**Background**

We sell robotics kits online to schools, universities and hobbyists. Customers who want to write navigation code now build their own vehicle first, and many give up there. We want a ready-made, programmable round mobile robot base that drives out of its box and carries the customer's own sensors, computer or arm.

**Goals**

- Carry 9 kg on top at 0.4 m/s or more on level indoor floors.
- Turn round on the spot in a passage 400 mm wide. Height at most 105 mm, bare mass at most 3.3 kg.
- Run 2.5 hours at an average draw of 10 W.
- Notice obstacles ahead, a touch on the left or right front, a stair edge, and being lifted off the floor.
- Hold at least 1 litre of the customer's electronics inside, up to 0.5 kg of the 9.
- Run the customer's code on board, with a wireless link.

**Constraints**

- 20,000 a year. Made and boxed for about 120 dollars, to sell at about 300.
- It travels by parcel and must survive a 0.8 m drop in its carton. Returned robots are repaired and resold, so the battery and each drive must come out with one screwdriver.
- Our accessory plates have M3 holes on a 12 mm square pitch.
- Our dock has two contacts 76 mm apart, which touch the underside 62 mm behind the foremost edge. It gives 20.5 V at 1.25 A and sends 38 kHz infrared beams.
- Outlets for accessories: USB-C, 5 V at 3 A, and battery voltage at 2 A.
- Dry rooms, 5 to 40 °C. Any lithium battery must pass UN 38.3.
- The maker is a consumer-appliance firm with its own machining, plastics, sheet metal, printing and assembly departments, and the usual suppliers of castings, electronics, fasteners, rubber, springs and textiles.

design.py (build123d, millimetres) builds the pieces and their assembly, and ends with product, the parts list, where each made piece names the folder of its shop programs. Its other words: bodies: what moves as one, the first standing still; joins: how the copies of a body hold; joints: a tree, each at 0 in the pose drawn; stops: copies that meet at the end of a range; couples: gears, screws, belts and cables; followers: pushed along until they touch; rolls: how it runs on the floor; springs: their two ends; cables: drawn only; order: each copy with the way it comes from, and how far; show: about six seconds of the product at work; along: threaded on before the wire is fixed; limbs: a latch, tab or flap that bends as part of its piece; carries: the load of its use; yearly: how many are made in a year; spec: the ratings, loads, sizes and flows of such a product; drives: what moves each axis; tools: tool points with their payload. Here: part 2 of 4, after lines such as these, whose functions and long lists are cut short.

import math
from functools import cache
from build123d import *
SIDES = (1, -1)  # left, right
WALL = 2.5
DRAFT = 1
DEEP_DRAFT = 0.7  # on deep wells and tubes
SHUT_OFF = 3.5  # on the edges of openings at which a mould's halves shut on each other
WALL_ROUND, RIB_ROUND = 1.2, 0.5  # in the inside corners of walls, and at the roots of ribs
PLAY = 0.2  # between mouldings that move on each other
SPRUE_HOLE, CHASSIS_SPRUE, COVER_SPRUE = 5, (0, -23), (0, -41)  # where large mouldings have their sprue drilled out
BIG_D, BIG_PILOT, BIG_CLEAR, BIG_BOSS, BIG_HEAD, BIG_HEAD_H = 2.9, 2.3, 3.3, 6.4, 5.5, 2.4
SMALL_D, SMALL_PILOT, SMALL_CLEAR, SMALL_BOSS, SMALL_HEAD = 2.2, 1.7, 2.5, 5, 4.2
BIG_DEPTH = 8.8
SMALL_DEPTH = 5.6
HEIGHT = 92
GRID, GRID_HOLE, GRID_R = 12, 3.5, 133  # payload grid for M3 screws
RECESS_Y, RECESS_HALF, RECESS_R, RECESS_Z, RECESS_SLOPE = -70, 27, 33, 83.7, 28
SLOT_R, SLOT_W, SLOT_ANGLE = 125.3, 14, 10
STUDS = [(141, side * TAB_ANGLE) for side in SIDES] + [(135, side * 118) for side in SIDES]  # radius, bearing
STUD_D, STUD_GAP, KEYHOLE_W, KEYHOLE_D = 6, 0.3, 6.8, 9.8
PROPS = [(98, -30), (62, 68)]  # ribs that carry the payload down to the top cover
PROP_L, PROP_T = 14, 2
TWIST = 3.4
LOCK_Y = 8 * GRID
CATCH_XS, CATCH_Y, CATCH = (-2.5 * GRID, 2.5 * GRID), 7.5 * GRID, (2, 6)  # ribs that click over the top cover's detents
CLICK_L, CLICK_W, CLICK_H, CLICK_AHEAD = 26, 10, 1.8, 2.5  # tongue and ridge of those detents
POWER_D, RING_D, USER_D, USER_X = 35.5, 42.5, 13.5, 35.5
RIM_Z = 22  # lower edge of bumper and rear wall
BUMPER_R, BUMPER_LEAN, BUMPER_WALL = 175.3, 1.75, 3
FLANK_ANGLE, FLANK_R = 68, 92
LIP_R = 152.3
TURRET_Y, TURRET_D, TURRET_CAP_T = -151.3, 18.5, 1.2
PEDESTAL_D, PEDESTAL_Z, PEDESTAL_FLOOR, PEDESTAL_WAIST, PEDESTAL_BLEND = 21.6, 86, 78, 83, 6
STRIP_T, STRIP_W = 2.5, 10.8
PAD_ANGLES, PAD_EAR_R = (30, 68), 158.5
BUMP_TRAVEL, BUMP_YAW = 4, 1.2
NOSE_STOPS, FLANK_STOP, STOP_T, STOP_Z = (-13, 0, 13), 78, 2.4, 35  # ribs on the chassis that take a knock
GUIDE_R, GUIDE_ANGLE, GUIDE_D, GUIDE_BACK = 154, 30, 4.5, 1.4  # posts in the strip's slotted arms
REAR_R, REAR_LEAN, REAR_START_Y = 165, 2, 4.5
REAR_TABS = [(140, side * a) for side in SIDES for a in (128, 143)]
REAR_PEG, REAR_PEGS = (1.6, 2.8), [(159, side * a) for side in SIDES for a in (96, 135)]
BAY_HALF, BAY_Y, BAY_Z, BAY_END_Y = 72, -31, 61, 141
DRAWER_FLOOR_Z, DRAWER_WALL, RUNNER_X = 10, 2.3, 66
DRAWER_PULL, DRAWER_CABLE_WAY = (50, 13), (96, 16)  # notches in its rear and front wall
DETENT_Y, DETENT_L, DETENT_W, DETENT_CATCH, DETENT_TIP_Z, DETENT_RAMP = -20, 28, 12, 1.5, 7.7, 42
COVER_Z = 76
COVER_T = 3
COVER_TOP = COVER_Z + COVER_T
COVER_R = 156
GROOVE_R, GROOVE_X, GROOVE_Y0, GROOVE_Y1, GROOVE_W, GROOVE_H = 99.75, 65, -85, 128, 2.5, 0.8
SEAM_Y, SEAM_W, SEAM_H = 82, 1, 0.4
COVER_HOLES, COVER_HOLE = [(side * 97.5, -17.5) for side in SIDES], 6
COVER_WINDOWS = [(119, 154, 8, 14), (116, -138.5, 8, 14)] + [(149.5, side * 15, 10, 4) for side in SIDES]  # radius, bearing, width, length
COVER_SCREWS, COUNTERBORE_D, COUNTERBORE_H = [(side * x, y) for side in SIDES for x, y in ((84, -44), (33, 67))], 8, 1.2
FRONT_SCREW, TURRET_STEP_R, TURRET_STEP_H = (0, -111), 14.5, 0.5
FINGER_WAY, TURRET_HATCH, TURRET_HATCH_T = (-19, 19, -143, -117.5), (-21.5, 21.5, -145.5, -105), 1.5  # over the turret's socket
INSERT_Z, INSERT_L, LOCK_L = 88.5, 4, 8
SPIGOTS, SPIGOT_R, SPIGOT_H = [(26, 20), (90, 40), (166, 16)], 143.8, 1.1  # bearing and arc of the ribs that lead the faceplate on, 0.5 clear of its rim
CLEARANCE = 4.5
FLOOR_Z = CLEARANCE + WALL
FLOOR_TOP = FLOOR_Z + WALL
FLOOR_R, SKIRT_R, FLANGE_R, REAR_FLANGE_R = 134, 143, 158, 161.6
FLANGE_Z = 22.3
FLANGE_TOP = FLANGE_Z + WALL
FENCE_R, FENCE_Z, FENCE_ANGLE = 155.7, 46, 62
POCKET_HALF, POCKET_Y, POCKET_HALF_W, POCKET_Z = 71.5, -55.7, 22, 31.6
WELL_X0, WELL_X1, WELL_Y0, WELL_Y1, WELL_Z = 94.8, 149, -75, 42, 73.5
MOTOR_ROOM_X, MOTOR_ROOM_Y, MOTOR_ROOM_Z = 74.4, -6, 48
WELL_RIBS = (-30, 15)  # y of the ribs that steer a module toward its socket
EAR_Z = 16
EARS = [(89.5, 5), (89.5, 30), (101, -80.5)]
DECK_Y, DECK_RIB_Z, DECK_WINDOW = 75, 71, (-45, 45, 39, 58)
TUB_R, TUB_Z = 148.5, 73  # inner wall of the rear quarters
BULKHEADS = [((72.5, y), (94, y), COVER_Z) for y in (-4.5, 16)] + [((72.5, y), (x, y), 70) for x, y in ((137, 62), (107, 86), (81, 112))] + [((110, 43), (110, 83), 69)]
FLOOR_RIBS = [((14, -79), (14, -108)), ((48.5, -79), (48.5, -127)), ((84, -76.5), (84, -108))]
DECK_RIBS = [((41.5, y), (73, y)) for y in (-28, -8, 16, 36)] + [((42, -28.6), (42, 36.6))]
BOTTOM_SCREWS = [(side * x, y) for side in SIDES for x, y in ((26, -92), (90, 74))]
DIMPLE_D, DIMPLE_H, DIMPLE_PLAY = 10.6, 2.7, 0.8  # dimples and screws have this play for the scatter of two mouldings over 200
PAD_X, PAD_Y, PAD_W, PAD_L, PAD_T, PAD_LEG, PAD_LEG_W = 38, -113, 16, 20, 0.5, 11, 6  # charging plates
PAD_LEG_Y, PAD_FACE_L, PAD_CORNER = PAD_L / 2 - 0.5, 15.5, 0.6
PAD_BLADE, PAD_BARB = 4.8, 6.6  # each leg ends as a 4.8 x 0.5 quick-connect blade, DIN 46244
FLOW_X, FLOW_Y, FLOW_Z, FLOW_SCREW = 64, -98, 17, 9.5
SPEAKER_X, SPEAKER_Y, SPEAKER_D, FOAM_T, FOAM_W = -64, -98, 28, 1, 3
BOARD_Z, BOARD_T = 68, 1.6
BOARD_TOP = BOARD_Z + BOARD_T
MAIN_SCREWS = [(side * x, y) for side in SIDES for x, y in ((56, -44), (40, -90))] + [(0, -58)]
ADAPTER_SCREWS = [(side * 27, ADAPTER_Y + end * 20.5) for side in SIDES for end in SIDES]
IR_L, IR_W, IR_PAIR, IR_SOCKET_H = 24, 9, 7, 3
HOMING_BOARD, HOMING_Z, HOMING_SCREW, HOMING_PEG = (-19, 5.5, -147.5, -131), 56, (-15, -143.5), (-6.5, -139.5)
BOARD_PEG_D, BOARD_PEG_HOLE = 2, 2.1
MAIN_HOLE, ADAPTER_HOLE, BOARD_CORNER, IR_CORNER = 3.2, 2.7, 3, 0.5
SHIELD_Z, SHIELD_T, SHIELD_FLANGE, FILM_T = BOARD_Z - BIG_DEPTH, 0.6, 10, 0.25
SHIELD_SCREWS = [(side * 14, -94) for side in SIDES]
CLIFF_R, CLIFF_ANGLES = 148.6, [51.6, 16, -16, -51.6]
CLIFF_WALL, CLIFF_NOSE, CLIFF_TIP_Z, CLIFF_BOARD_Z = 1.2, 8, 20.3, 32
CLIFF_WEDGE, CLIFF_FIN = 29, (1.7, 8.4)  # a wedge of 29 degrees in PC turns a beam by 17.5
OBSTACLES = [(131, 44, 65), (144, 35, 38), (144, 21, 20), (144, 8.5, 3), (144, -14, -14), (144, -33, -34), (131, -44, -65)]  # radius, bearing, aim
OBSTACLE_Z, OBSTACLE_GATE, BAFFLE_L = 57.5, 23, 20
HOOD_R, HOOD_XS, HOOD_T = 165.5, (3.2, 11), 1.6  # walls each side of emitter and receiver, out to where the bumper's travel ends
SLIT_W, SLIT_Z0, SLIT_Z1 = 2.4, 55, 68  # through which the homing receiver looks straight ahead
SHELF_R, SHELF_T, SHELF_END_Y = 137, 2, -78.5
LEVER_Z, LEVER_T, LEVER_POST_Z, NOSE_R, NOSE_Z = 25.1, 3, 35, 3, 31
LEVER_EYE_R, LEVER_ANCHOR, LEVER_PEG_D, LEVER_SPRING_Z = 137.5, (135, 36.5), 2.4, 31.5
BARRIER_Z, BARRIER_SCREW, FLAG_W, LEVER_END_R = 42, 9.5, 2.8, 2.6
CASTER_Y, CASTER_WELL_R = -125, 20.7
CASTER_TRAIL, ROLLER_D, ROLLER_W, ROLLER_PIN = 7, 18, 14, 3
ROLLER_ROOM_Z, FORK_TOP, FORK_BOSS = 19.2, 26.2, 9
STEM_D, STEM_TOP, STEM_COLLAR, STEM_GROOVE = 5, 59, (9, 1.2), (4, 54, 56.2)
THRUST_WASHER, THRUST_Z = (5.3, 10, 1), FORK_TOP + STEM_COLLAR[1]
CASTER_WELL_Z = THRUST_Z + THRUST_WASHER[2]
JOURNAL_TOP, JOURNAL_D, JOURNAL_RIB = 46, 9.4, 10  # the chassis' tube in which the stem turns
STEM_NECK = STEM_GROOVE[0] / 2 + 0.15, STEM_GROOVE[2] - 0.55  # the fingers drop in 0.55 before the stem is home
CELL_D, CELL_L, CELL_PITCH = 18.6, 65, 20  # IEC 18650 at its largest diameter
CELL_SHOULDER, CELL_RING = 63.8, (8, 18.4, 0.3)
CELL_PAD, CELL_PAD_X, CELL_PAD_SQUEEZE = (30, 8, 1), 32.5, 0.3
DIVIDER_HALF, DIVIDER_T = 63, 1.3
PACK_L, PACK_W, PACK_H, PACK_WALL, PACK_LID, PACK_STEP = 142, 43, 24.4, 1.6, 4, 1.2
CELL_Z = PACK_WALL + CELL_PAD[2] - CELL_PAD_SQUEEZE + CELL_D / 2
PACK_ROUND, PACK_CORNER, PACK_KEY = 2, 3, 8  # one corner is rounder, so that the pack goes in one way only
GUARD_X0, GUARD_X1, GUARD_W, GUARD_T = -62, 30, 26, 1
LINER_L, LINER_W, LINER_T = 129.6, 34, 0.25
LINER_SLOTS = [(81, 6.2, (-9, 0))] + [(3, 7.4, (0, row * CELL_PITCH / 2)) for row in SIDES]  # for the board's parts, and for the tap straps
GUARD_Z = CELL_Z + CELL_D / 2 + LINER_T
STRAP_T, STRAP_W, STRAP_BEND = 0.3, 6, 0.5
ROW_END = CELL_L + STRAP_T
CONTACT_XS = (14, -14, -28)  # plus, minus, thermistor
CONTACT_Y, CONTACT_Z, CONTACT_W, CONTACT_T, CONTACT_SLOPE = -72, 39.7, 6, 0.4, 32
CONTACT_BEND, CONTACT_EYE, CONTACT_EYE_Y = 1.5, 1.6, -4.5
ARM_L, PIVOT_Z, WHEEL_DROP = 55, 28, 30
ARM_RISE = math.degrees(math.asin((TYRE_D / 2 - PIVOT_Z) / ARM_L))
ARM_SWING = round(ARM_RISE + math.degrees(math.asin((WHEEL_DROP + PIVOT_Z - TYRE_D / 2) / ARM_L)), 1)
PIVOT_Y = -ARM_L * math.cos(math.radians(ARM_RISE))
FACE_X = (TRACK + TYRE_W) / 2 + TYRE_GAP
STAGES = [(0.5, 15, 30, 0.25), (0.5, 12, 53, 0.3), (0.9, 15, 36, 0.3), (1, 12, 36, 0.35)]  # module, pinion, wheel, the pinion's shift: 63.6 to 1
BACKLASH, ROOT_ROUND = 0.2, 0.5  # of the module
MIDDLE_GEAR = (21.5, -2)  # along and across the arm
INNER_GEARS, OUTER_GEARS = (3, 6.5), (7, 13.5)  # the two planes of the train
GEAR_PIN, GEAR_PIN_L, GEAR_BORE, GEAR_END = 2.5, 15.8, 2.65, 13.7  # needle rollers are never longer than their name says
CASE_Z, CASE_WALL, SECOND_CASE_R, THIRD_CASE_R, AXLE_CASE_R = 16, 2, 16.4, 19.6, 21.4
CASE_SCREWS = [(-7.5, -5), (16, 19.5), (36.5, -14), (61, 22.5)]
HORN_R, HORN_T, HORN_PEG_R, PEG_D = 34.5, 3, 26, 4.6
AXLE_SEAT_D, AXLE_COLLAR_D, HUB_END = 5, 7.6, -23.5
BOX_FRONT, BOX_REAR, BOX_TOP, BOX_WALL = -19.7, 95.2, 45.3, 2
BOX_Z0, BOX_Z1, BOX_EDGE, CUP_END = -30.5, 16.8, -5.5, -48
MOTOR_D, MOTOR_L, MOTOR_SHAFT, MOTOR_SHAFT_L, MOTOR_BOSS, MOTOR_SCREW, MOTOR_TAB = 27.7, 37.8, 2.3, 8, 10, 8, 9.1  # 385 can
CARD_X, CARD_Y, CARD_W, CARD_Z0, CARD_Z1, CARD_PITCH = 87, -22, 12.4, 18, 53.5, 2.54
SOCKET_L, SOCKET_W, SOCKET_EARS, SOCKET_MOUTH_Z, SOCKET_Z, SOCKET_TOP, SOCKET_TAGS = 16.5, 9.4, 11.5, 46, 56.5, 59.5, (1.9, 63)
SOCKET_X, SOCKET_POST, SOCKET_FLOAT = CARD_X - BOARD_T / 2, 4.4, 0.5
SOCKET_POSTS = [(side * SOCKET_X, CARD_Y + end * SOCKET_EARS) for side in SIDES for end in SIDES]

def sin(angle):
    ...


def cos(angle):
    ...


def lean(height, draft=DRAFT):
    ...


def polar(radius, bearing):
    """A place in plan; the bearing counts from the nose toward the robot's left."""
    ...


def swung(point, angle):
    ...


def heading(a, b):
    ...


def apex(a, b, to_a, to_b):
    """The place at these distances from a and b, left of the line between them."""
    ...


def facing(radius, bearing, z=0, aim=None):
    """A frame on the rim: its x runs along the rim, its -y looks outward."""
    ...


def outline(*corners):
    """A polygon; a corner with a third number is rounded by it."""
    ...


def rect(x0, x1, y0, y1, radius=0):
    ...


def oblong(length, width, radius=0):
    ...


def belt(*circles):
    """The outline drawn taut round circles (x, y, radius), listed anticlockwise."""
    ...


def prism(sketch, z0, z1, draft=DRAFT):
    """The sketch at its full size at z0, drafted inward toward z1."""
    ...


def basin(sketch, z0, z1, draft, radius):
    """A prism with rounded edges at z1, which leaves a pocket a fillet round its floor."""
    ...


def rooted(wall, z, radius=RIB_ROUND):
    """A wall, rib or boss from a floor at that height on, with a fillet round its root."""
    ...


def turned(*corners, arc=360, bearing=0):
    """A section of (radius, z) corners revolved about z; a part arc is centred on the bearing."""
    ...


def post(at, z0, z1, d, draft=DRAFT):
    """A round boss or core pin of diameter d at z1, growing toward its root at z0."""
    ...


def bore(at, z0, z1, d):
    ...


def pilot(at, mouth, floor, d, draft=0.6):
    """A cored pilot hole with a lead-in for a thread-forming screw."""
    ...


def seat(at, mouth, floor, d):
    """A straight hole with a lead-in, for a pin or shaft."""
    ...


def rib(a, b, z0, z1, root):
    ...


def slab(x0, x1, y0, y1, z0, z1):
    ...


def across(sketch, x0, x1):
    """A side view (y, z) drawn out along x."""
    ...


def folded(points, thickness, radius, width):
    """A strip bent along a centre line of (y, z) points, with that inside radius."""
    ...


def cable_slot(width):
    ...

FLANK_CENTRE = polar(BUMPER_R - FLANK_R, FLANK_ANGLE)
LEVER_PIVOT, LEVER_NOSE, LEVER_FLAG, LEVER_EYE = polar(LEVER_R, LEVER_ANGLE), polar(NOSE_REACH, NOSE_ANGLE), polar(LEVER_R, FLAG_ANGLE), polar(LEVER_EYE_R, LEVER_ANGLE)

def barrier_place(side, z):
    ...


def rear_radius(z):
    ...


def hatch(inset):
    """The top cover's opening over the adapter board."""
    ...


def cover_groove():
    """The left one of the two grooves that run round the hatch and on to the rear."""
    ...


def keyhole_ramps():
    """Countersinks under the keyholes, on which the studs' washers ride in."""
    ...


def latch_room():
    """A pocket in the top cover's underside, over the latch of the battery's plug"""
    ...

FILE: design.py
def click_tongue(x, grow=0):
    """The edges (x0, x1, y0, y1) of the detent's tongue under that catch; its root lies outboard."""
    side, ridge = math.copysign(1, x), x - CLICK_AHEAD
    return *sorted((ridge - side * (CLICK_H + 0.7 + grow), ridge + side * CLICK_L)), CATCH_Y - CLICK_W / 2 - grow, CATCH_Y + CLICK_W / 2 + grow


def pedestal_way(radius=PEDESTAL_D / 2 + 0.15):
    """The notch in which the turret's pedestal slides."""
    return belt((0, TURRET_Y - 20, radius), (0, TURRET_Y + BUMP_TRAVEL - 0.23, radius))


def make_top_cover():
    twisted = lambda point: swung(point, TWIST)
    with BuildPart() as cover:
        with BuildSketch(Plane.XY.offset(COVER_Z)):
            Circle(COVER_R)
            add(rect(-200, 200, REAR_START_Y - 2, 200), mode=Mode.SUBTRACT)
            Circle(LIP_R - 0.5)
            add([facing(COVER_R, side * PAD_ANGLES[1]) * rect(-9, 9, COVER_R - PAD_EAR_R, 3, 1.5) for side in SIDES])  # for the bumper's rear pads
            add([facing(radius, bearing) * oblong(width, length, 1) for radius, bearing, width, length in COVER_WINDOWS], mode=Mode.SUBTRACT)
            with Locations(*COVER_HOLES):
                Circle(COVER_HOLE / 2, mode=Mode.SUBTRACT)
            add([rect(*click_tongue(x, 1.5)) - rect(*click_tongue(x)) for x in CATCH_XS], mode=Mode.SUBTRACT)
            add(cable_slot(SLOT_W + 2), mode=Mode.SUBTRACT)
            add([pedestal_way(), rect(*FINGER_WAY, 3)], mode=Mode.SUBTRACT)
            for centre, radius in (((0, RECESS_Y), RING_D / 2 + 0.8), ((USER_X, RECESS_Y), 5), ((-USER_X, RECESS_Y), 5)):
                add(belt((*centre, radius), (*twisted(centre), radius)), mode=Mode.SUBTRACT)
            for stud in STUDS:  # keyholes of the twist lock
                add(belt((*polar(*stud), KEYHOLE_W / 2), (*twisted(polar(*stud)), KEYHOLE_W / 2)), mode=Mode.SUBTRACT)
                with Locations(twisted(polar(*stud))):
                    Circle(KEYHOLE_D / 2, mode=Mode.SUBTRACT)
            with Locations(*COVER_SCREWS, FRONT_SCREW, *[polar(*tab) for tab in REAR_TABS]):
                Circle(BIG_CLEAR / 2, mode=Mode.SUBTRACT)
            with Locations(COVER_SPRUE):
                Circle(SPRUE_HOLE / 2, mode=Mode.SUBTRACT)
        extrude(amount=COVER_T)
        add(keyhole_ramps() + [cover_groove(), cover_groove().mirror(Plane.YZ)], mode=Mode.SUBTRACT)
        add(slab(-GROOVE_X, GROOVE_X, SEAM_Y - SEAM_W / 2, SEAM_Y + SEAM_W / 2, COVER_TOP - SEAM_H, COVER_TOP), mode=Mode.SUBTRACT)
        add([bore(at, COVER_TOP - COUNTERBORE_H, COVER_TOP, COUNTERBORE_D) for at in COVER_SCREWS], mode=Mode.SUBTRACT)
        add(prism(offset(rect(*TURRET_HATCH, 3), PLAY, mode=Mode.PRIVATE), COVER_TOP - TURRET_HATCH_T, COVER_TOP, 0), mode=Mode.SUBTRACT)  # rebate
        add(prism(pedestal_way(TURRET_STEP_R), COVER_TOP - TURRET_STEP_H, COVER_TOP, 0), mode=Mode.SUBTRACT)
        ridge = outline((-CLICK_H - 0.2, COVER_TOP), (CLICK_H + 0.2, COVER_TOP), (0.2, COVER_TOP + CLICK_H), (-0.2, COVER_TOP + CLICK_H))
        add([Pos(x - CLICK_AHEAD, CATCH_Y) * Rot(Z=90) * across(ridge, -CLICK_W / 2, CLICK_W / 2) for x in CATCH_XS])
        add(prism(hatch(-2), COVER_TOP, COVER_TOP + 2))  # stiffening rim
        add(prism(hatch(0), COVER_TOP + 2, COVER_Z), mode=Mode.SUBTRACT)
        add([rib((-68, y), (68, y), COVER_Z, BAY_Z + 2, 2.2) for y in (80, 108)] + [rib((x, 80), (x, 108), COVER_Z, BAY_Z + 3, 2.2) for x in (-60, -20, 20, 60)])  # over the cargo bay
        add([facing(r, a, 0, aim) * prism(oblong(2, 6), COVER_Z, OBSTACLE_Z + IR_W / 2 + 0.1) for r, a, aim in OBSTACLES])  # keepers of the obstacle boards
        add(bore(twisted((PROPS[0][0], PROPS[0][1] + PROP_T / 2 + 1.35)), COVER_TOP - GROOVE_H, COVER_TOP + 3, 3))  # ends the twist
        add([turned((SPIGOT_R - 1.6, COVER_TOP), (SPIGOT_R, COVER_TOP), (SPIGOT_R, COVER_TOP + SPIGOT_H - 0.5), (SPIGOT_R - 0.5, COVER_TOP + SPIGOT_H), (SPIGOT_R - 1.6, COVER_TOP + SPIGOT_H), arc=arc, bearing=side * bearing) for side in SIDES for bearing, arc in SPIGOTS])
        add(latch_room(), mode=Mode.SUBTRACT)
        add(post((0, LOCK_Y), COVER_TOP, INSERT_Z, 8))
        add([bore((0, LOCK_Y), INSERT_Z, HEIGHT - LOCK_L, 4), post((0, LOCK_Y), COVER_Z, HEIGHT - LOCK_L - 2, 4)], mode=Mode.SUBTRACT)  # the lock screw is tightened on this floor
        add([post(at, COVER_Z, BOARD_TOP + BIG_HEAD_H, 3.6) for at in MAIN_SCREWS[:4]])  # feet on the main board's screws, under the faceplate's ribs
    return cover.part


def make_turret_hatch():
    """It lies flush in the top cover and shuts the way by which fingers reach the turret's plug"""
    step = COVER_TOP - TURRET_STEP_H
    with BuildPart() as lid:
        with BuildSketch(Plane.XY.offset(COVER_TOP - TURRET_HATCH_T)):
            add(rect(*TURRET_HATCH, 3))
            add(pedestal_way(), mode=Mode.SUBTRACT)
            with Locations(FRONT_SCREW):
                Circle(BIG_CLEAR / 2, mode=Mode.SUBTRACT)
        extrude(amount=TURRET_HATCH_T)
        add([prism(pedestal_way(TURRET_STEP_R), step, COVER_TOP, 0), bore(FRONT_SCREW, step, COVER_TOP, COUNTERBORE_D)], mode=Mode.SUBTRACT)
    return lid.part


def keyed(x, y, corner, key):
    return outline((-x, -y, corner), (x, -y, corner), (x, y, key), (-x, y, corner))


def bay_end():
    """All that lies over the flange behind the cargo bay's walls, whose ends lean forward."""
    return across(outline((BAY_END_Y, FLANGE_TOP), (220, FLANGE_TOP), (220, HEIGHT), (BAY_END_Y - lean(HEIGHT - FLANGE_TOP, SHUT_OFF), HEIGHT)), -80, 80)


def lead_slots():
    """The ways of the drop switches' leads out of the wheel wells."""
    return [Pos(side * WELL_X0, PIVOT_Y + SWITCH_LEADS[0]) * prism(oblong(12, 9, 2.5), COVER_Z + 1, MOTOR_ROOM_Z - 1, SHUT_OFF) for side in SIDES]


def chassis_rooms(grow):
    """The pockets that open downward; grown by a wall they give the humps that hold them."""

    def pocket(plan, top, corner):
        if grow:
            return rooted(prism(plan, FLOOR_Z, top + grow, DEEP_DRAFT), FLOOR_TOP, WALL_ROUND)
        return basin(plan, FLOOR_Z - 1, top, DEEP_DRAFT, corner / 2)

    def room(x0, x1, y0, y1, top, corner):
        x0, x1 = sorted((x0, x1))
        return pocket(rect(x0 - grow, x1 + grow, y0 - grow, y1 + grow, corner + grow), top, corner)

    key = 2 if grow else PACK_KEY - 0.5
    rooms = [Pos(Y=POCKET_Y) * pocket(keyed(POCKET_HALF + grow, POCKET_HALF_W + grow, 2 + grow, key + grow), POCKET_Z, 2)]
    rooms.append(room(-BAY_HALF, BAY_HALF, BAY_Y, BAY_END_Y if grow else 200, BAY_Z, 2.4) - bay_end())
    for side in SIDES:
        rooms.append(room(side * WELL_X0, side * WELL_X1, WELL_Y0, WELL_Y1, WELL_Z, 2.5))
        rooms.append(room(side * MOTOR_ROOM_X, side * (WELL_X0 + 6), WELL_Y0 + 0.3, MOTOR_ROOM_Y, MOTOR_ROOM_Z, 2))
        rooms.append(room(side * (MOTOR_ROOM_X + 0.3), side * (WELL_X0 + 7), MOTOR_ROOM_Y - 6, WELL_Y1 - 3, EAR_Z, 1.5))
        rooms.append(room(side * (WELL_X0 + 0.4), side * (EARS[2][0] + 6), EARS[2][1] - 6, WELL_Y0 + 6, EAR_Z, 1.5))
    well = post((0, CASTER_Y), FLOOR_Z - (not grow), CASTER_WELL_Z + grow, 2 * (CASTER_WELL_R + grow))
    rooms.append(well if grow else well.fillet(WALL_ROUND, well.edges().group_by(Axis.Z)[-1]))
    return rooms + [post(at, FLOOR_Z - (not grow), FLOOR_Z + DIMPLE_H + grow, DIMPLE_D + DIMPLE_PLAY + 2 * grow) for at in BOTTOM_SCREWS]


def underside(lift):
    """All that lies outside the chassis' sloping skirt and under its flange."""
    return turned((FLOOR_R - lift, FLOOR_Z + lift), (FLOOR_R - lift, 0), (260, 0), (260, FLANGE_Z + lift), (SKIRT_R - lift, FLANGE_Z + lift))


TOWERS = [(at, COVER_Z) for at in (*COVER_SCREWS, FRONT_SCREW)] + [(polar(*tab), COVER_Z - WALL) for tab in REAR_TABS] + [(at, BOARD_Z) for at in MAIN_SCREWS] + [(at, SHIELD_Z) for at in SHIELD_SCREWS]


def tower_core(at, top):
    return post(at, FLOOR_Z - 1, top - BIG_DEPTH - 2, 5.6, DEEP_DRAFT)


def bumper_stops():
    """Ribs that the bumper's wall meets at the ends of its travel and of its yaw; the strip runs under them and can't lift."""

    def stop(root, wall, gap):
        face = lambda z: wall - BUMPER_WALL - gap - lean(z - RIM_Z, BUMPER_LEAN)
        side_view = outline((-root, FLANGE_Z), (-face(FLANGE_Z), FLANGE_Z), (-face(STOP_Z), STOP_Z, 1), (-root, STOP_Z))
        return across(side_view, -STOP_T, STOP_T) & prism(oblong(STOP_T, 2 * BUMPER_R), FLANGE_Z, STOP_Z, 0.6)

    x, y = (a + b for a, b in zip(FLANK_CENTRE, polar(FLANK_R - BUMPER_WALL, FLANK_STOP)))
    swing = math.radians(BUMP_YAW) * ((y - TURRET_Y) * sin(FLANK_STOP) + x * cos(FLANK_STOP))
    flanks = [Pos(side * FLANK_CENTRE[0], FLANK_CENTRE[1]) * Rot(Z=side * FLANK_STOP) * stop(WELL_X1 + WALL - FLANK_CENTRE[0], FLANK_R, swing) for side in SIDES]
    return flanks + [Rot(Z=a) * stop(FLANGE_R - 1, BUMPER_R, BUMP_TRAVEL * cos(a)) for a in NOSE_STOPS]


def well_rib(y):
    """A rib in the left well, ramped below, that the module's lid slides up."""
    face, knee, foot = FACE_X + BOX_Z1 + BOX_WALL + 0.15, WELL_Z - 25, WELL_Z - 38
    side_view = outline((face, WELL_Z), (face + lean(WELL_Z - knee, 0.6), knee), (WELL_X1, foot), (WELL_X1, WELL_Z))
    return Pos(Y=y) * (Plane.XZ.location * prism(side_view, -2, 2, 0) & prism(rect(face - 2, WELL_X1 + 2, -1, 1), WELL_Z, foot, 0.6))

def chassis_ribs():
    """The stiffening of the chassis' left half."""
    with BuildSketch(mode=Mode.PRIVATE) as tub:
        Circle(TUB_R + 3.2)
        Circle(TUB_R, mode=Mode.SUBTRACT)
        add(rect(BAY_HALF + 0.5, 200, WELL_Y1 + 0.5, 200), mode=Mode.INTERSECT)
    walls = [rooted(prism(tub.sketch, FLANGE_TOP, TUB_Z, 0.6), FLANGE_TOP, WALL_ROUND)] + [rooted(rib(a, b, FLOOR_TOP, top, 3.4), FLOOR_TOP) for a, b, top in BULKHEADS]
    return walls + [rooted(rib(a, b, foot, top, root), foot) for ribs, foot, top, root in ((FLOOR_RIBS, FLOOR_TOP, FLANGE_TOP - 1, 2), (DECK_RIBS, BAY_Z + WALL, DECK_RIB_Z, 1.8)) for a, b in ribs]


def make_chassis():
    """One stepped shell: battery pocket, wheel wells and cargo bay open downward, the boards stand on hollow towers"""
    stem, anchor = (0, CASTER_Y), polar(*LEVER_ANCHOR)
    with BuildPart() as chassis:
        add(turned((0, FLOOR_Z), (FLOOR_R, FLOOR_Z), (SKIRT_R, FLANGE_Z), (FLANGE_R, FLANGE_Z), (FLANGE_R, FLANGE_TOP), (SKIRT_R - 1.4, FLANGE_TOP), (FLOOR_R - 1.4, FLOOR_TOP), (0, FLOOR_TOP)))
        add(turned((FLANGE_R - 2, FLANGE_Z), (REAR_FLANGE_R, FLANGE_Z), (REAR_FLANGE_R, FLANGE_TOP), (FLANGE_R - 2, FLANGE_TOP), arc=175, bearing=180))
        add(turned((FENCE_R - 0.4, FLANGE_TOP), (FLANGE_R, FLANGE_TOP), (FLANGE_R - 0.3, FENCE_Z, RIB_ROUND), (FENCE_R - 0.1, FENCE_Z, RIB_ROUND), arc=2 * FENCE_ANGLE))
        add([facing(FENCE_R, side * 29.6) * prism(oblong(31, 12), FENCE_Z + 1, FLANGE_TOP) for side in SIDES], mode=Mode.SUBTRACT)  # gates for the bump levers
        add([barrier_place(side, 0) * prism(rect(-1, 1, -7, -LEVER_END_R), FLANGE_TOP, LEVER_Z + LEVER_T) for side in SIDES])  # their stops
        for hump in chassis_rooms(WALL):
            add(hump)
        add(bumper_stops())
        add(turned((163.5, COVER_Z), (170, COVER_Z - 3), (170, COVER_Z)), mode=Mode.SUBTRACT)  # the wells' front corners duck under the bumper's crown
        add([copy for wall in chassis_ribs() for copy in (wall, wall.mirror(Plane.YZ))])
        add([post(at, FLOOR_Z, top - BIG_DEPTH, 9.4, DEEP_DRAFT) for at, top in TOWERS])
        add([post(at, top - BIG_DEPTH, top, BIG_BOSS) for at, top in TOWERS])
        add([post((side * anchor[0], anchor[1]), FLOOR_TOP, LEVER_SPRING_Z - 3, 3.8, DEEP_DRAFT) for side in SIDES])
        add(Pos(SPEAKER_X, SPEAKER_Y) * turned((SPEAKER_D / 2 + 0.15, FLOOR_TOP), (SPEAKER_D / 2 + 1.8, FLOOR_TOP), (SPEAKER_D / 2 + 1.7, FLOOR_TOP + 4), (SPEAKER_D / 2 + 0.25, FLOOR_TOP + 4)))
        add(underside(0), mode=Mode.SUBTRACT)
        add(chassis_rooms(0), mode=Mode.SUBTRACT)
        add([tower_core(at, top) for at, top in TOWERS], mode=Mode.SUBTRACT)
        add(prism(rect(WALL - BAY_HALF, BAY_HALF - WALL, DECK_Y, 200, 2), BAY_Z, BAY_Z + WALL, 0), mode=Mode.SUBTRACT)
        add(rooted(prism(rect(-70, 70, DECK_Y - 2.9, DECK_Y - 1), BAY_Z + WALL, BAY_Z + 8), BAY_Z + WALL))  # deck beam

        # bosses for screws from above, then for screws from below
        small = [(at, BAY_Z + WALL, BOARD_Z, SMALL_DEPTH) for at in ADAPTER_SCREWS]
        small += [((FLOW_X + side * FLOW_SCREW, FLOW_Y), FLOOR_TOP, FLOW_Z, SMALL_DEPTH) for side in SIDES]
        small += [((x, CONTACT_Y), POCKET_Z + WALL, CONTACT_Z, 6.7) for x in CONTACT_XS]
        levers = [(side * LEVER_PIVOT[0], LEVER_PIVOT[1]) for side in SIDES]
        below = [((side * x, y), EAR_Z) for side in SIDES for x, y in EARS] + [(at, FLOOR_Z + DIMPLE_H) for at in BOTTOM_SCREWS]
        add([post(at, foot, top, SMALL_BOSS) for at, foot, top, _ in small])
        add([post(at, FLANGE_TOP, LEVER_POST_Z, BIG_BOSS - 0.8, 0.6) for at in levers])
        add([post(at, z + WALL, z + BIG_DEPTH + 1.2, BIG_BOSS) for at, z in below])
        add([post((side * anchor[0], anchor[1]), LEVER_SPRING_Z - 3, LEVER_SPRING_Z + 3.5, LEVER_PEG_D) for side in SIDES])
        add([post(polar(GUIDE_R, side * GUIDE_ANGLE), FLANGE_Z, RIM_Z - STRIP_T, GUIDE_D - 0.1) for side in SIDES])
        holes = [pilot(at, top, top - BIG_DEPTH, BIG_PILOT) for at, top in TOWERS] + [pilot(at, LEVER_POST_Z, LEVER_POST_Z - 9.4, BIG_PILOT) for at in levers]
        holes += [pilot(at, top, top - depth, SMALL_PILOT) for at, _, top, depth in small] + [pilot(at, z, z + BIG_DEPTH - 0.5, BIG_PILOT) for at, z in below]
        add(holes, mode=Mode.SUBTRACT)

        # the card sockets float on posts, between a rib and a washer
        with Locations(*SOCKET_POSTS):
            add([post((0, 0), MOTOR_ROOM_Z + WALL, SOCKET_TOP + PLAY, SOCKET_POST), prism(oblong(SOCKET_W, 1.6), MOTOR_ROOM_Z + WALL, SOCKET_Z)])
            add(pilot((0, 0), SOCKET_TOP + PLAY, SOCKET_TOP - 6.5, SMALL_PILOT), mode=Mode.SUBTRACT)
        add([copy for y in WELL_RIBS for copy in (well_rib(y), well_rib(y).mirror(Plane.YZ))])

        # pads that take the weight from the arms' upper stops
        add([slab(side * (FACE_X - 1), side * (FACE_X + WALL + 1), PIVOT_Y + 28, PIVOT_Y + 40, PIVOT_Z + BOX_TOP - lean(BOX_Z1 - WALL, 0.6), WELL_Z) for side in SIDES])

        # the ribbed tube in which the caster's stem turns, and on it four fingers that snap into its groove and let it go over a ramp
        roof, (neck, neck_z) = CASTER_WELL_Z + WALL, STEM_NECK
        add([post(stem, roof, JOURNAL_TOP, JOURNAL_D), post(stem, JOURNAL_TOP, STEM_GROOVE[2] + 0.5, 7.8)])
        add([Pos(*stem) * Rot(Z=a) * rib((-JOURNAL_RIB, 0), (JOURNAL_RIB, 0), roof, JOURNAL_TOP - 4, 1.8) for a in (0, 90)])
        add([stem_bore(), Pos(*stem) * turned((0, neck_z), (neck, neck_z), (neck + 0.55, neck_z + 0.55), (neck + 0.55, STEM_TOP), (0, STEM_TOP))], mode=Mode.SUBTRACT)
        add(finger_slots(), mode=Mode.SUBTRACT)

        # openings
        add([prism(rect(*DECK_WINDOW, 4), BAY_Z, BAY_Z + WALL, 0), bore(CHASSIS_SPRUE, BAY_Z, BAY_Z + WALL, SPRUE_HOLE)], mode=Mode.SUBTRACT)
        add([Pos(side * SOCKET_X, CARD_Y) * prism(oblong(SOCKET_W + 2 * (SOCKET_FLOAT + PLAY), SOCKET_L + 2 * (SOCKET_FLOAT + PLAY), 0.5), MOTOR_ROOM_Z, MOTOR_ROOM_Z + WALL, 0) for side in SIDES], mode=Mode.SUBTRACT)
        add([Pos(x, POCKET_Y) * prism(oblong(CONTACT_W + 2, 20, 1), POCKET_Z, POCKET_Z + WALL, 0) for x in CONTACT_XS], mode=Mode.SUBTRACT)
        add([facing(CLIFF_R, a) * prism(oblong(2 * IR_PAIR + CLIFF_NOSE + PLAY, CLIFF_NOSE + 0.5, 1), FLANGE_Z, FLANGE_TOP, 0) for a in CLIFF_ANGLES], mode=Mode.SUBTRACT)
        with Locations(*[(side * PAD_X, PAD_Y + end * PAD_LEG_Y) for side in SIDES for end in SIDES]):
            add([prism(oblong(PAD_LEG_W + PLAY, PAD_T), FLOOR_Z, FLOOR_TOP, 0), prism(oblong(PAD_LEG_W + 1.4, PAD_T + 1.2), FLOOR_Z, FLOOR_Z + 1.2, 25)], mode=Mode.SUBTRACT)
        add([facing(*peg) * prism(oblong(*[size + 0.3 for size in REAR_PEG], 0.4), FLANGE_Z, FLANGE_TOP, 0) for peg in REAR_PEGS], mode=Mode.SUBTRACT)
        add(floor_windows(FLOOR_Z, FLOOR_TOP), mode=Mode.SUBTRACT)
        add(lead_slots(), mode=Mode.SUBTRACT)
    return chassis.part


def stem_bore():
    r, (neck, neck_z), mouth = (STEM_D + PLAY) / 2, STEM_NECK, CASTER_WELL_Z
    return Pos(0, CASTER_Y) * turned((0, mouth), (r + 0.4, mouth), (r, mouth + 0.4), (r, neck_z - 1.3), (neck, neck_z - 0.6), (neck, neck_z), (0, neck_z))


def finger_slots():
    return [Pos(0, CASTER_Y) * Rot(Z=a) * prism(oblong(2.7, JOURNAL_D + 1.5), STEM_TOP, JOURNAL_TOP + 0.5, SHUT_OFF) for a in (0, 90)]


def floor_windows(z0, z1):
    """The flow sensor's window and the speaker's grille."""
    grille = [(0, 0)] + [polar(radius, k * 360 / count) for radius, count in ((5, 6), (10, 12)) for k in range(count)]
    return [Pos(FLOW_X, FLOW_Y) * prism(oblong(11, 11, 2), z0, z1, 0)] + [bore((SPEAKER_X + x, SPEAKER_Y + y), z0, z1, 3) for x, y in grille]


def on_ramp(z):
    """The slope on which the drawer's tongue lies against the bottom cover's ridge."""
    return DETENT_Y + 1.3 + (z - DETENT_TIP_Z) * cos(DETENT_RAMP) / sin(DETENT_RAMP), z


def make_bottom_cover():
    """It keeps the battery and the charging plates in, and the drawer slides on it"""
    ridge_y, ridge_z = on_ramp(DETENT_TIP_Z + DETENT_CATCH)
    with BuildPart() as cover:
        add(turned((0, CLEARANCE), (FLOOR_R - 2.5, CLEARANCE), (FLOOR_R - 0.2, FLOOR_Z - 1), (FLOOR_R - 0.2, FLOOR_Z), (0, FLOOR_Z)))
        add([prism(rect(side * (FACE_X + HUB_END - 4.5), side * 160, -46, 40, 4), CLEARANCE, FLOOR_Z, 0) for side in SIDES], mode=Mode.SUBTRACT)
        add(bore((0, CASTER_Y), CLEARANCE, FLOOR_Z, 2 * CASTER_WELL_R + 0.6), mode=Mode.SUBTRACT)
        add(floor_windows(CLEARANCE, FLOOR_Z), mode=Mode.SUBTRACT)
        add(bore((0, POCKET_Y), FLOOR_Z - 0.5, FLOOR_Z, SPRUE_HOLE), mode=Mode.SUBTRACT)  # for the vestige of the battery tray's sprue
        with Locations(*[(side * PAD_X, PAD_Y) for side in SIDES]):
            add([prism(oblong(PAD_W - 2.4, PAD_L - 4, 1), CLEARANCE, FLOOR_Z, 0), prism(oblong(PAD_W + PLAY, PAD_L + PLAY), FLOOR_Z - PAD_T, FLOOR_Z, 0)], mode=Mode.SUBTRACT)
        with Locations(*BOTTOM_SCREWS):
            add(post((0, 0), FLOOR_Z, FLOOR_Z + DIMPLE_H, DIMPLE_D))
            add([post((0, 0), CLEARANCE, CLEARANCE + DIMPLE_H + 0.3, BIG_HEAD + 0.9), bore((0, 0), CLEARANCE, FLOOR_Z + DIMPLE_H, BIG_D + DIMPLE_PLAY)], mode=Mode.SUBTRACT)
        add(across(outline(on_ramp(FLOOR_Z), (ridge_y + 5, FLOOR_Z), (ridge_y + 0.8, ridge_z), (ridge_y, ridge_z)), -DETENT_W / 2, DETENT_W / 2))  # ridge for the drawer's detent
    return cover.part


def drawer_hull(inset):
    top, floor = BAY_Z - 0.4 + inset, DRAWER_FLOOR_Z + WALL * bool(inset)
    if not inset:
        drum = turned((0, floor), (FLOOR_R + 2, floor), (REAR_R, RIM_Z, 1), (rear_radius(top), top), (0, top))
        return drum & basin(rect(-BAY_HALF + 0.4, BAY_HALF - 0.4, BAY_Y + 0.3, 200, 2), floor, top, DEEP_DRAFT, 1)  # rounded for the bay's fillets
    half, rear = BAY_HALF - 1 - inset, rear_radius(top) - inset
    drum = turned((0, floor), (FLOOR_R + 1.5, floor), (rear - 0.4, RIM_Z + 1.2), (rear, top), (0, top))
    room = drum & prism(rect(-half, half, BAY_Y + 0.9 + inset, 200), top, floor - 1, 0.6)
    return room.fillet(WALL_ROUND, room.edges().filter_by_position(Axis.Z, floor - 1, top - 1))


def make_cargo_drawer():
    """Its floor carries the payload grid, on runners that leave room for M3 heads"""
    floor, root = DRAWER_FLOOR_Z, DETENT_Y + DETENT_L
    with BuildPart() as drawer:
        add(drawer_hull(0))
        add(drawer_hull(DRAWER_WALL), mode=Mode.SUBTRACT)
        add([rooted(prism(rect(x - 1, x + 1, BAY_Y + 4, 112), floor, FLOOR_Z), floor) for side in SIDES for x in (side * RUNNER_X, side * 1.5 * GRID)])
        add([drawer_notch(*DRAWER_PULL, 150, 175), drawer_notch(*DRAWER_CABLE_WAY, BAY_Y, BAY_Y + 6)], mode=Mode.SUBTRACT)
        add(slab(-DETENT_W / 2 - 1.5, DETENT_W / 2 + 1.5, DETENT_Y - 4, root, floor, floor + WALL) - slab(-DETENT_W / 2, DETENT_W / 2, DETENT_Y - 2.5, root, floor, floor + WALL), mode=Mode.SUBTRACT)
        add(across(outline((DETENT_Y - 2.5, floor), (DETENT_Y - 0.2, DETENT_TIP_Z), on_ramp(DETENT_TIP_Z), on_ramp(floor)), -DETENT_W / 2, DETENT_W / 2))
        grid = [(i * GRID, j * GRID) for i in range(-5, 6) for j in range(-1, 11)]
        with Locations(*[(x, y, floor + WALL) for x, y in grid if math.hypot(x, y) < GRID_R - 1 and (x or y > root + GRID_HOLE)]):
            Hole(GRID_HOLE / 2, WALL)
    return drawer.part


def drawer_notch(width, depth, y0, y1):
    """The rear one is the finger pull; the front one passes under the leads that come down through the deck."""
    half, low = width / 2, BAY_Z - depth
    return Plane.XZ.location * prism(outline((-half - 3, BAY_Z + 1), (-half, low, 6), (half, low, 6), (half + 3, BAY_Z + 1)), -y0, -y1, 0)


def hood(place):
    """Two channels, for emitter and receiver: neither sees the other, or the next sensor, mirrored in the window band."""
    shelf, top, half = FENCE_Z + SHELF_T, OBSTACLE_Z + IR_W / 2, HOOD_XS[1] + HOOD_T / 2 + 2 * RIB_ROUND
    with BuildPart(mode=Mode.PRIVATE) as part:
        add(place * slab(-half, half, -30, -10, FENCE_Z, shelf))
        add([place * rooted(rib((end * x, -30), (end * x, -1.9), shelf, top, HOOD_T), shelf) for x in HOOD_XS for end in SIDES])
        add(post((0, 0), FENCE_Z, top, 2 * (HOOD_R - lean(top - FENCE_Z))), mode=Mode.INTERSECT)
    return part.part


def make_sensor_carrier():
    """It slides onto the chassis' front fence, aims the seven obstacle boards and the homing board, and keeps the cliff sensors down"""
    shelf, low = FENCE_Z + SHELF_T, OBSTACLE_Z - IR_W / 2
    places = [facing(r, a, 0, aim) for r, a, aim in OBSTACLES]
    posts = [prism(rect(end * (IR_L / 2 - 2), end * (IR_L / 2 + 2.2), -2.8, 2.8), shelf, low + IR_W) for end in SIDES]
    holder = rooted(prism(rect(-IR_L / 2, IR_L / 2, -1, 1), shelf, low) + posts, shelf)
    with BuildPart() as carrier:
        add(turned((SHELF_R, FENCE_Z), (FENCE_R - 1.9, FENCE_Z, RIB_ROUND), (FENCE_R - 1.8, FENCE_Z - 3), (FENCE_R - 0.3, FENCE_Z - 3), (FENCE_R - 0.2, FENCE_Z, RIB_ROUND), (FLANGE_R - 0.2, FENCE_Z, RIB_ROUND), (FLANGE_R - 0.1, FENCE_Z - 3), (FLANGE_R + 1.3, FENCE_Z - 3), (FLANGE_R + 1.3, FENCE_Z), (FLANGE_R + 1.28, shelf), (FLANGE_R - 0.1, shelf, 1), (FLANGE_R - 0.6, COVER_Z), (FENCE_R - 0.1, COVER_Z), (FENCE_R - 0.5, shelf, 1), (SHELF_R, shelf), arc=124))
        add([place * prism(rect(-IR_L / 2 - 3.2, IR_L / 2 + 3.2, -18 * (r < SHELF_R) - 3, 3.8, 1), FENCE_Z, shelf, 0) for place, (r, _, _) in zip(places, OBSTACLES)])
        add(slab(-4, 4, -HOOD_R, -FLANGE_R, FENCE_Z, shelf))  # tab for the gate, between the hoods
        add([prism(rect(-200, 200, SHELF_END_Y - 0.5, 0), COVER_Z + 1, FENCE_Z - 4, DEEP_DRAFT)], mode=Mode.SUBTRACT)
        add([place * prism(rect(-OBSTACLE_GATE / 2, OBSTACLE_GATE / 2, -40, -4), COVER_Z + 1, low - 1, DRAFT) for place in places], mode=Mode.SUBTRACT)
        add(prism(rect(-13, 13, -165, -150), COVER_Z + 1, COVER_Z - 2.6, 0), mode=Mode.SUBTRACT)  # room for the turret's screws
        for place, (radius, _, _) in zip(places, OBSTACLES):
            add(place * holder)
            add(hood(place) if radius > SHELF_R else place * rooted(prism(rect(-0.9, 0.9, -BAFFLE_L, -1.9), shelf, low + IR_W), shelf))  # the outer two meet the band aslant, and a baffle does
        add([place * prism(oblong(IR_L + 0.5, BOARD_T + 0.45), low + IR_W + 1, low, 0.6) for place in places], mode=Mode.SUBTRACT)
        add([facing(CLIFF_R, a) * Pos(end * (IR_L / 2 - 1.7), 0) * rooted(prism(oblong(2, 7), FENCE_Z, CLIFF_BOARD_Z + BOARD_T + 0.05), FENCE_Z) for a in CLIFF_ANGLES for end in SIDES])
        add(prism(rect(-SLIT_W / 2 - 1.8, SLIT_W / 2 + 1.8, -FENCE_R - 0.5, HOMING_BOARD[2] - 0.3), shelf, SLIT_Z1, 0.6))
        add([prism(rect(-SLIT_W / 2 - 0.2, SLIT_W / 2 + 0.2, front, -140), COVER_Z, floor, 0.6) for front, floor in ((-165, SLIT_Z0), (-FENCE_R, shelf))], mode=Mode.SUBTRACT)
        add([post(HOMING_SCREW, shelf, HOMING_Z, SMALL_BOSS), post(HOMING_PEG, shelf, HOMING_Z, 3.4), bore(HOMING_PEG, HOMING_Z, HOMING_Z + 2.2, BOARD_PEG_D)])
        add(pilot(HOMING_SCREW, HOMING_Z, shelf, SMALL_PILOT), mode=Mode.SUBTRACT)
        add([facing(FENCE_R + 0.9, side * 29.6) * slab(side * 12, side * 15.3, -0.9, 3, FENCE_Z - 3, FENCE_Z) for side in SIDES])  # keys in the lever gates
        with Locations(*[barrier_place(side, 0) * Pos(end * BARRIER_SCREW, 0) for side in SIDES for end in SIDES]):
            add(post((0, 0), FENCE_Z, BARRIER_Z, SMALL_BOSS - 0.4))
            add(pilot((0, 0), BARRIER_Z, BARRIER_Z + 5, SMALL_PILOT), mode=Mode.SUBTRACT)
    return carrier.part


def make_cliff_housing():
    """A clear cup with two noses. Each ends in a wedge, thick end inward, so that the two beams cross at the floor"""
    top, step, pocket = CLIFF_BOARD_Z + BOARD_T, FLANGE_TOP + CLIFF_WALL, CLIFF_NOSE - 2 * CLIFF_WALL
    wedge = Plane((IR_PAIR + pocket / 2, 0, CLIFF_TIP_Z + CLIFF_WALL), z_dir=(sin(CLIFF_WEDGE), 0, cos(CLIFF_WEDGE)))
    hollow = (Pos(IR_PAIR) * prism(oblong(pocket, pocket), step, CLIFF_TIP_Z)).split(wedge)
    with BuildPart() as housing:
        add(prism(oblong(IR_L + 2 * CLIFF_WALL + 0.4, IR_W + 2 * CLIFF_WALL + 0.4, 1), top, FLANGE_TOP))
        add([Pos(end * IR_PAIR) * prism(oblong(CLIFF_NOSE, CLIFF_NOSE, 1), FLANGE_TOP, CLIFF_TIP_Z) for end in SIDES])
        add([prism(oblong(IR_L + 0.4, IR_W + 0.4), top, step), hollow, Rot(Z=180) * hollow], mode=Mode.SUBTRACT)
        add(prism(oblong(*[size + PLAY for size in CLIFF_FIN]), FLANGE_TOP, step, 0), mode=Mode.SUBTRACT)
    return housing.part


def make_cliff_holder():
    """Black: a tube round the emitter and one round the receiver, and a fin that stands out between the housing's noses"""
    top, step, spigot = CLIFF_BOARD_Z, FLANGE_TOP + CLIFF_WALL, CLIFF_NOSE / 2 - CLIFF_WALL - 0.1
    with BuildPart() as holder:
        add([prism(oblong(IR_L, IR_W, IR_CORNER), top, top - CLIFF_WALL, 0), prism(oblong(*CLIFF_FIN), top, CLIFF_TIP_Z - 0.5, 0.6)])
        with Locations(*[(end * IR_PAIR, 0) for end in SIDES]):
            add(turned((0, FLANGE_TOP), (spigot - 0.05, FLANGE_TOP), (spigot, step), (3.2, step), (3.3, top), (0, top)))
            add(turned((0, FLANGE_TOP), (1.6, FLANGE_TOP), (1.65, step + 1.5), (2.1, step + 2.5), (2.15, top), (0, top)), mode=Mode.SUBTRACT)
    return holder.part


PAD_LINE = [(-PAD_LEG_Y, PAD_LEG), (-PAD_LEG_Y, PAD_T / 2), (PAD_LEG_Y, PAD_T / 2), (PAD_LEG_Y, PAD_LEG)]
PAD_LEG_EDGE = [(PAD_LEG_W / 2, 2), (PAD_BARB / 2, 2), (PAD_BLADE / 2, 4.4), (PAD_BLADE / 2, PAD_LEG - 0.8), (PAD_BLADE / 2 - 0.6, PAD_LEG)]  # half width, height


def make_charging_plate():
    """Its two barbed legs are pressed into slots of the chassis, and the lead is pushed on either"""
    leg = [(PAD_LEG_W / 2, -1), *PAD_LEG_EDGE]
    with BuildPart() as plate:
        add(folded(PAD_LINE, PAD_T, PAD_T, PAD_W))
        add(Plane.XZ.location * prism(outline(*leg, *[(-x, z) for x, z in leg[::-1]]), -PAD_L, PAD_L, 0), mode=Mode.INTERSECT)
        add(prism(oblong(PAD_W, PAD_FACE_L, PAD_CORNER), 0, PAD_T, 0))
    return plate.part


CONTACT_DIP = CONTACT_Z - (FLOOR_Z + GUARD_Z + GUARD_T + STRAP_T) + 0.3
CONTACT_RUN = CONTACT_DIP * cos(CONTACT_SLOPE) / sin(CONTACT_SLOPE)
CONTACT_LINE = [(-7, CONTACT_T / 2), (4, CONTACT_T / 2), (4 + CONTACT_RUN, CONTACT_T / 2 - CONTACT_DIP), (4 + CONTACT_RUN + 3 * cos(CONTACT_SLOPE), CONTACT_T / 2 - CONTACT_DIP + 3 * sin(CONTACT_SLOPE))]


def make_battery_contact():
    with BuildPart() as contact:
        add(folded(CONTACT_LINE, CONTACT_T, CONTACT_BEND, CONTACT_W))
        add([bore((0, 0), 0, CONTACT_T, SMALL_CLEAR), bore((0, CONTACT_EYE_Y), 0, CONTACT_T, CONTACT_EYE)], mode=Mode.SUBTRACT)
    return contact.part


def make_foam_ring():
    with BuildPart() as foam:
        with BuildSketch():
            Circle(SPEAKER_D / 2)
            Circle(SPEAKER_D / 2 - FOAM_W, mode=Mode.SUBTRACT)
        extrude(amount=FOAM_T)
    return foam.part


# ---------------------------------------------------------------- battery


def pack_plan(inset):
    return keyed(PACK_L / 2 - inset, PACK_W / 2 - inset, PACK_CORNER - inset, PACK_KEY - inset)


def make_battery_tray():
    rim = PACK_H - PACK_LID
    with BuildPart() as tray:
        add(basin(pack_plan(0), rim, 0, DEEP_DRAFT, PACK_ROUND))
        add(prism(pack_plan(PACK_WALL / 2), rim, rim + PACK_STEP, 0))  # step joint
        add(basin(pack_plan(PACK_WALL), rim + PACK_STEP, PACK_WALL, DEEP_DRAFT, PACK_WALL / 2), mode=Mode.SUBTRACT)
        add([rooted(rib((x, 1 - PACK_W / 2), (x, PACK_W / 2 - 1), PACK_WALL, CELL_Z - 2, 1.4), PACK_WALL) for x in (-50, -15, 15, 50)])
        add([Plane.YZ.location * bore((row * CELL_PITCH / 2, CELL_Z), -CELL_L + 5, CELL_L - 5, CELL_D + 0.6) for row in SIDES], mode=Mode.SUBTRACT)
        add(rooted(rib((-DIVIDER_HALF, 0), (DIVIDER_HALF, 0), PACK_WALL, CELL_Z + 4, DIVIDER_T), PACK_WALL))  # between the two rows
        add([prism(rect(end * (ROW_END + STRAP_T + 0.3), end * (PACK_L / 2 - 1), row * CELL_PITCH / 2 - 0.7, row * CELL_PITCH / 2 + 0.7), PACK_WALL, CELL_Z + 3, 0.6) for end in SIDES for row in SIDES])
    return tray.part


def make_battery_lid():
    rim, under = PACK_H - PACK_LID, PACK_H - PACK_WALL
    with BuildPart() as lid:
        add(basin(pack_plan(0), rim, PACK_H, DRAFT, PACK_ROUND))
        add(basin(pack_plan(PACK_WALL), rim, under, DRAFT, PACK_WALL / 2), mode=Mode.SUBTRACT)
        add(prism(pack_plan(PACK_WALL / 2 - 0.1), rim, rim + PACK_STEP, 0), mode=Mode.SUBTRACT)  # step joint
        add([slab(x - 0.6, x + 0.6, -GUARD_W / 2, GUARD_W / 2, z, under) for x, z in ((-45, GUARD_Z + GUARD_T), (25, GUARD_Z + GUARD_T), (50, GUARD_Z))])
        add([Pos(x, 4) * prism(oblong(CONTACT_W + 3, 13, 1), under, PACK_H, 0) for x in CONTACT_XS], mode=Mode.SUBTRACT)
    return lid.part


def make_cell_ring():
    """Adhesive fish paper on a cell's plus end, between the strap and the can's rim."""
    return make_sleeve(*CELL_RING)


def make_cell_pad():
    """Double-sided foam tape; the lid's ribs press board, liner and cells down on it."""
    length, width, thickness = CELL_PAD
    with BuildPart() as pad:
        add(prism(oblong(length, width, 1), 0, thickness, 0))
    return pad.part


def make_cell_liner():
    """Adhesive fish paper between the cans and the protection board."""
    with BuildPart() as liner:
        with BuildSketch():
            add(oblong(LINER_L, LINER_W, 1))
            add([Pos(*at) * oblong(length, width, 1) for length, width, at in LINER_SLOTS], mode=Mode.SUBTRACT)
        extrude(amount=LINER_T)
    return liner.part


def make_link_strap():
    with BuildPart() as strap:
        add(prism(oblong(CELL_PITCH + STRAP_W, STRAP_W, 1), 0, STRAP_T, 0))
    return strap.part


END_STRAP_RISE = GUARD_Z + GUARD_T - CELL_Z + STRAP_T / 2
TAP_STRAP_L = END_STRAP_RISE + STRAP_W / 2
END_STRAP_LINE = [(-STRAP_T / 2, -STRAP_W / 2), (-STRAP_T / 2, END_STRAP_RISE), (8, END_STRAP_RISE)]

def make_tap_strap():
    """One is welded to each cell before the row is laid. The two of a row stand back to back and are soldered together in the board's slot."""
    with BuildPart() as strap:
        add(prism(oblong(STRAP_W, TAP_STRAP_L, 0.5), 0, STRAP_T, 0))
    return strap.part


def make_end_strap():
    with BuildPart() as strap:
        add(folded(END_STRAP_LINE, STRAP_T, STRAP_BEND, STRAP_W))
    return strap.part


# ---------------------------------------------------------------- caster


def roller_room(grow):
    half = ROLLER_W / 2 + 0.5 + grow
    plan = rect(-half, half, CASTER_TRAIL - ROLLER_D / 2 - 1 - grow, CASTER_TRAIL + ROLLER_D / 2 + 1 + grow, 2.5 + grow)
    return prism(plan, 4, ROLLER_ROOM_Z + grow) if grow else basin(plan, 4, ROLLER_ROOM_Z, DRAFT, 1)


def caster_bowl(inset):
    return turned((0, 5 + inset), (12 - inset / 2, 5 + inset, 6 - inset), (19.3 - inset, 12 + inset / 2, 8 - inset), (19.6 - inset, 19 + inset), (0, 19 + inset))


def make_caster_fork():
    with BuildPart() as fork:
        add(caster_bowl(0))
        add(caster_bowl(2), mode=Mode.SUBTRACT)
        add(roller_room(2) & (caster_bowl(0.5) + bore((0, 0), 18, CASTER_WELL_Z, 38)))
        add(post((0, 0), ROLLER_ROOM_Z + 2, FORK_TOP, FORK_BOSS))
        add([roller_room(0), seat((0, 0), FORK_TOP, ROLLER_ROOM_Z, STEM_D - 0.08)], mode=Mode.SUBTRACT)
        add(roller_pin_way(ROLLER_PIN - 0.06, ROLLER_PIN + 0.4), mode=Mode.SUBTRACT)
    return fork.part


def roller_pin_way(d, outer):
    cheek = ROLLER_W / 2 + 2.6
    return Plane.YZ.location * Pos(CASTER_TRAIL, ROLLER_D / 2) * turned((0, -40), (outer / 2 + 0.5, -40), (outer / 2, -cheek), (d / 2, -cheek), (d / 2, cheek), (outer / 2, cheek), (outer / 2 + 0.5, 40), (0, 40))


def make_caster_roller():
    r, half = ROLLER_D / 2, ROLLER_W / 2
    with BuildPart() as roller:
        add(turned((ROLLER_PIN / 2 + 0.1, -half), (r - 1, -half, 0.5), (r, -2, 12), (r, 2, 12), (r - 1, half, 0.5), (ROLLER_PIN / 2 + 0.1, half)))
        add([turned((3.4, end * half), (r - 2.6, end * half), (r - 2.8, end), (3.6, end)) for end in SIDES], mode=Mode.SUBTRACT)
    return roller.part


def stem_section(grooved=True):
    r, collar, foot, (groove, z0, z1) = STEM_D / 2, STEM_COLLAR[0] / 2, ROLLER_ROOM_Z + PLAY, STEM_GROOVE
    neck = [(r, z0), (groove / 2, z0), (groove / 2, z1), (r, z1)] * grooved
    return [(0, foot), (r - 0.4, foot), (r, foot + 0.6), (r, FORK_TOP), (collar, FORK_TOP), (collar, THRUST_Z), (r, THRUST_Z), *neck, (r, STEM_TOP - 1.6), (r - 0.7, STEM_TOP), (0, STEM_TOP)]


def make_caster_stem():
    """Its knurled foot is pressed into the fork up to the collar, which carries the nose on a PTFE washer."""
    with BuildPart() as stem:
        add(turned(*stem_section()))
    return stem.part


# ---------------------------------------------------------------- wheel modules


CENTRES = [module * (pinion + wheel) / 2 for module, pinion, wheel, _ in STAGES]
AXLE, MIDDLE = swung((ARM_L, 0), ARM_RISE), swung(MIDDLE_GEAR, ARM_RISE)
SHAFTS = [(0, 0), apex((0, 0), MIDDLE, *CENTRES[:2]), MIDDLE, apex(MIDDLE, AXLE, *CENTRES[2:]), AXLE]
CASE_BOSSES = [swung(at, ARM_RISE) for at in CASE_SCREWS]
MOTOR_TURN = heading((0, 0), SHAFTS[1]) + 112  # the encoder board's tail swings between the plug board and the bottom cover
TAIL_TURN = MOTOR_TURN - 180
MOTOR_SCREWS = [swung((end * MOTOR_SCREW, 0), MOTOR_TURN) for end in SIDES]
HORN_PEG = swung((0, HORN_PEG_R), ARM_SWING / 2)


def gear_phases():
    """The turn of each shaft at which its teeth stand in the gaps of the pinion before it."""
    phases = [0]
    for (_, pinion, wheel, _), a, b in zip(STAGES, SHAFTS, SHAFTS[1:]):
        phases.append((heading(a, b) + 180 + 180 / wheel + (heading(a, b) - phases[-1]) * pinion / wheel) % (360 / wheel))
    return phases


def teeth(module, count, shift):
    """Involute teeth of 20 degrees with fully rounded roots, the first on the x axis."""
    pitch = module * count / 2
    base, root, tip = pitch * cos(20), pitch + module * (shift - 1.25), pitch + module * (shift + 1)
    involute = lambda r: math.degrees(math.tan(a := math.acos(min(base / r, 1))) - a)
    half = lambda r: math.degrees((math.pi / 2 + 2 * shift * sin(20) / cos(20) - BACKLASH / 2) / count) + involute(pitch) - involute(r)
    foot = root + ROOT_ROUND * module
    start = max(base, foot)
    radii = [start, start + 0.45 * (tip - start), tip]
    with BuildSketch(mode=Mode.PRIVATE) as sketch:
        with BuildLine():
            for k in range(count):
                at = lambda r, side, step=0: swung((r, 0), (k + step) * 360 / count + side * half(r))
                for side in SIDES:
                    ThreePointArc(*[at(r, side) for r in radii])
                    if foot < base:
                        Line(at(foot, side), at(base, side))
                Line(at(tip, -1), at(tip, 1))
                ThreePointArc(at(foot, 1), at(root, 0, 0.5), at(foot, -1, 1))
        make_face()
    return sketch.sketch


def pinion(stage, z0, z1):
    module, count, _, shift = STAGES[stage]
    return prism(teeth(module, count, shift), z0, z1, 0)


def gear_wheel(stage, z0, z1, hub, cored_from):
    """A spur wheel, cored from one face down to a web of 2."""
    module, _, count, shift = STAGES[stage]
    rim, web = module * (count / 2 - shift - 1.25) - 1.6, (z1 - 2 if cored_from == z0 else z0 + 2)
    corner = min(1, abs(web - cored_from) / 2)
    return prism(teeth(module, count, -shift), z0, z1, 0) - turned((hub, cored_from), (rim, cored_from), (rim - 0.1, web, corner), (hub + 0.1, web, corner))


def make_motor_pinion():
    with BuildPart() as gear:
        add(pinion(0, INNER_GEARS[0] - 0.3, INNER_GEARS[1]))
        add(seat((0, 0), INNER_GEARS[0] - 0.3, INNER_GEARS[1], MOTOR_SHAFT - 0.08), mode=Mode.SUBTRACT)
    return gear.part


def make_first_gear():
    with BuildPart() as gear:
        add(gear_wheel(0, INNER_GEARS[0], INNER_GEARS[1] - 0.5, 2.8, INNER_GEARS[0]))
        add([pinion(1, INNER_GEARS[1] - 0.5, OUTER_GEARS[1] - 1), bore((0, 0), OUTER_GEARS[1] - 1, GEAR_END, 4.6)])
        add(bore((0, 0), 0, CASE_Z, GEAR_BORE), mode=Mode.SUBTRACT)
    return gear.part


def make_second_gear():
    with BuildPart() as gear:
        add(gear_wheel(1, OUTER_GEARS[0], OUTER_GEARS[1] - 1.5, 3, OUTER_GEARS[1] - 1.5))
        add([pinion(2, INNER_GEARS[0], OUTER_GEARS[0]), bore((0, 0), OUTER_GEARS[1] - 1.5, GEAR_END, 5)])
        add(bore((0, 0), 0, CASE_Z, GEAR_BORE), mode=Mode.SUBTRACT)
    return gear.part


def make_third_gear():
    with BuildPart() as gear:
        add(gear_wheel(2, *INNER_GEARS, 3.2, INNER_GEARS[0]))
        add(pinion(3, INNER_GEARS[1], GEAR_END))
        add(bore((0, 0), 0, CASE_Z, GEAR_BORE), mode=Mode.SUBTRACT)
    return gear.part
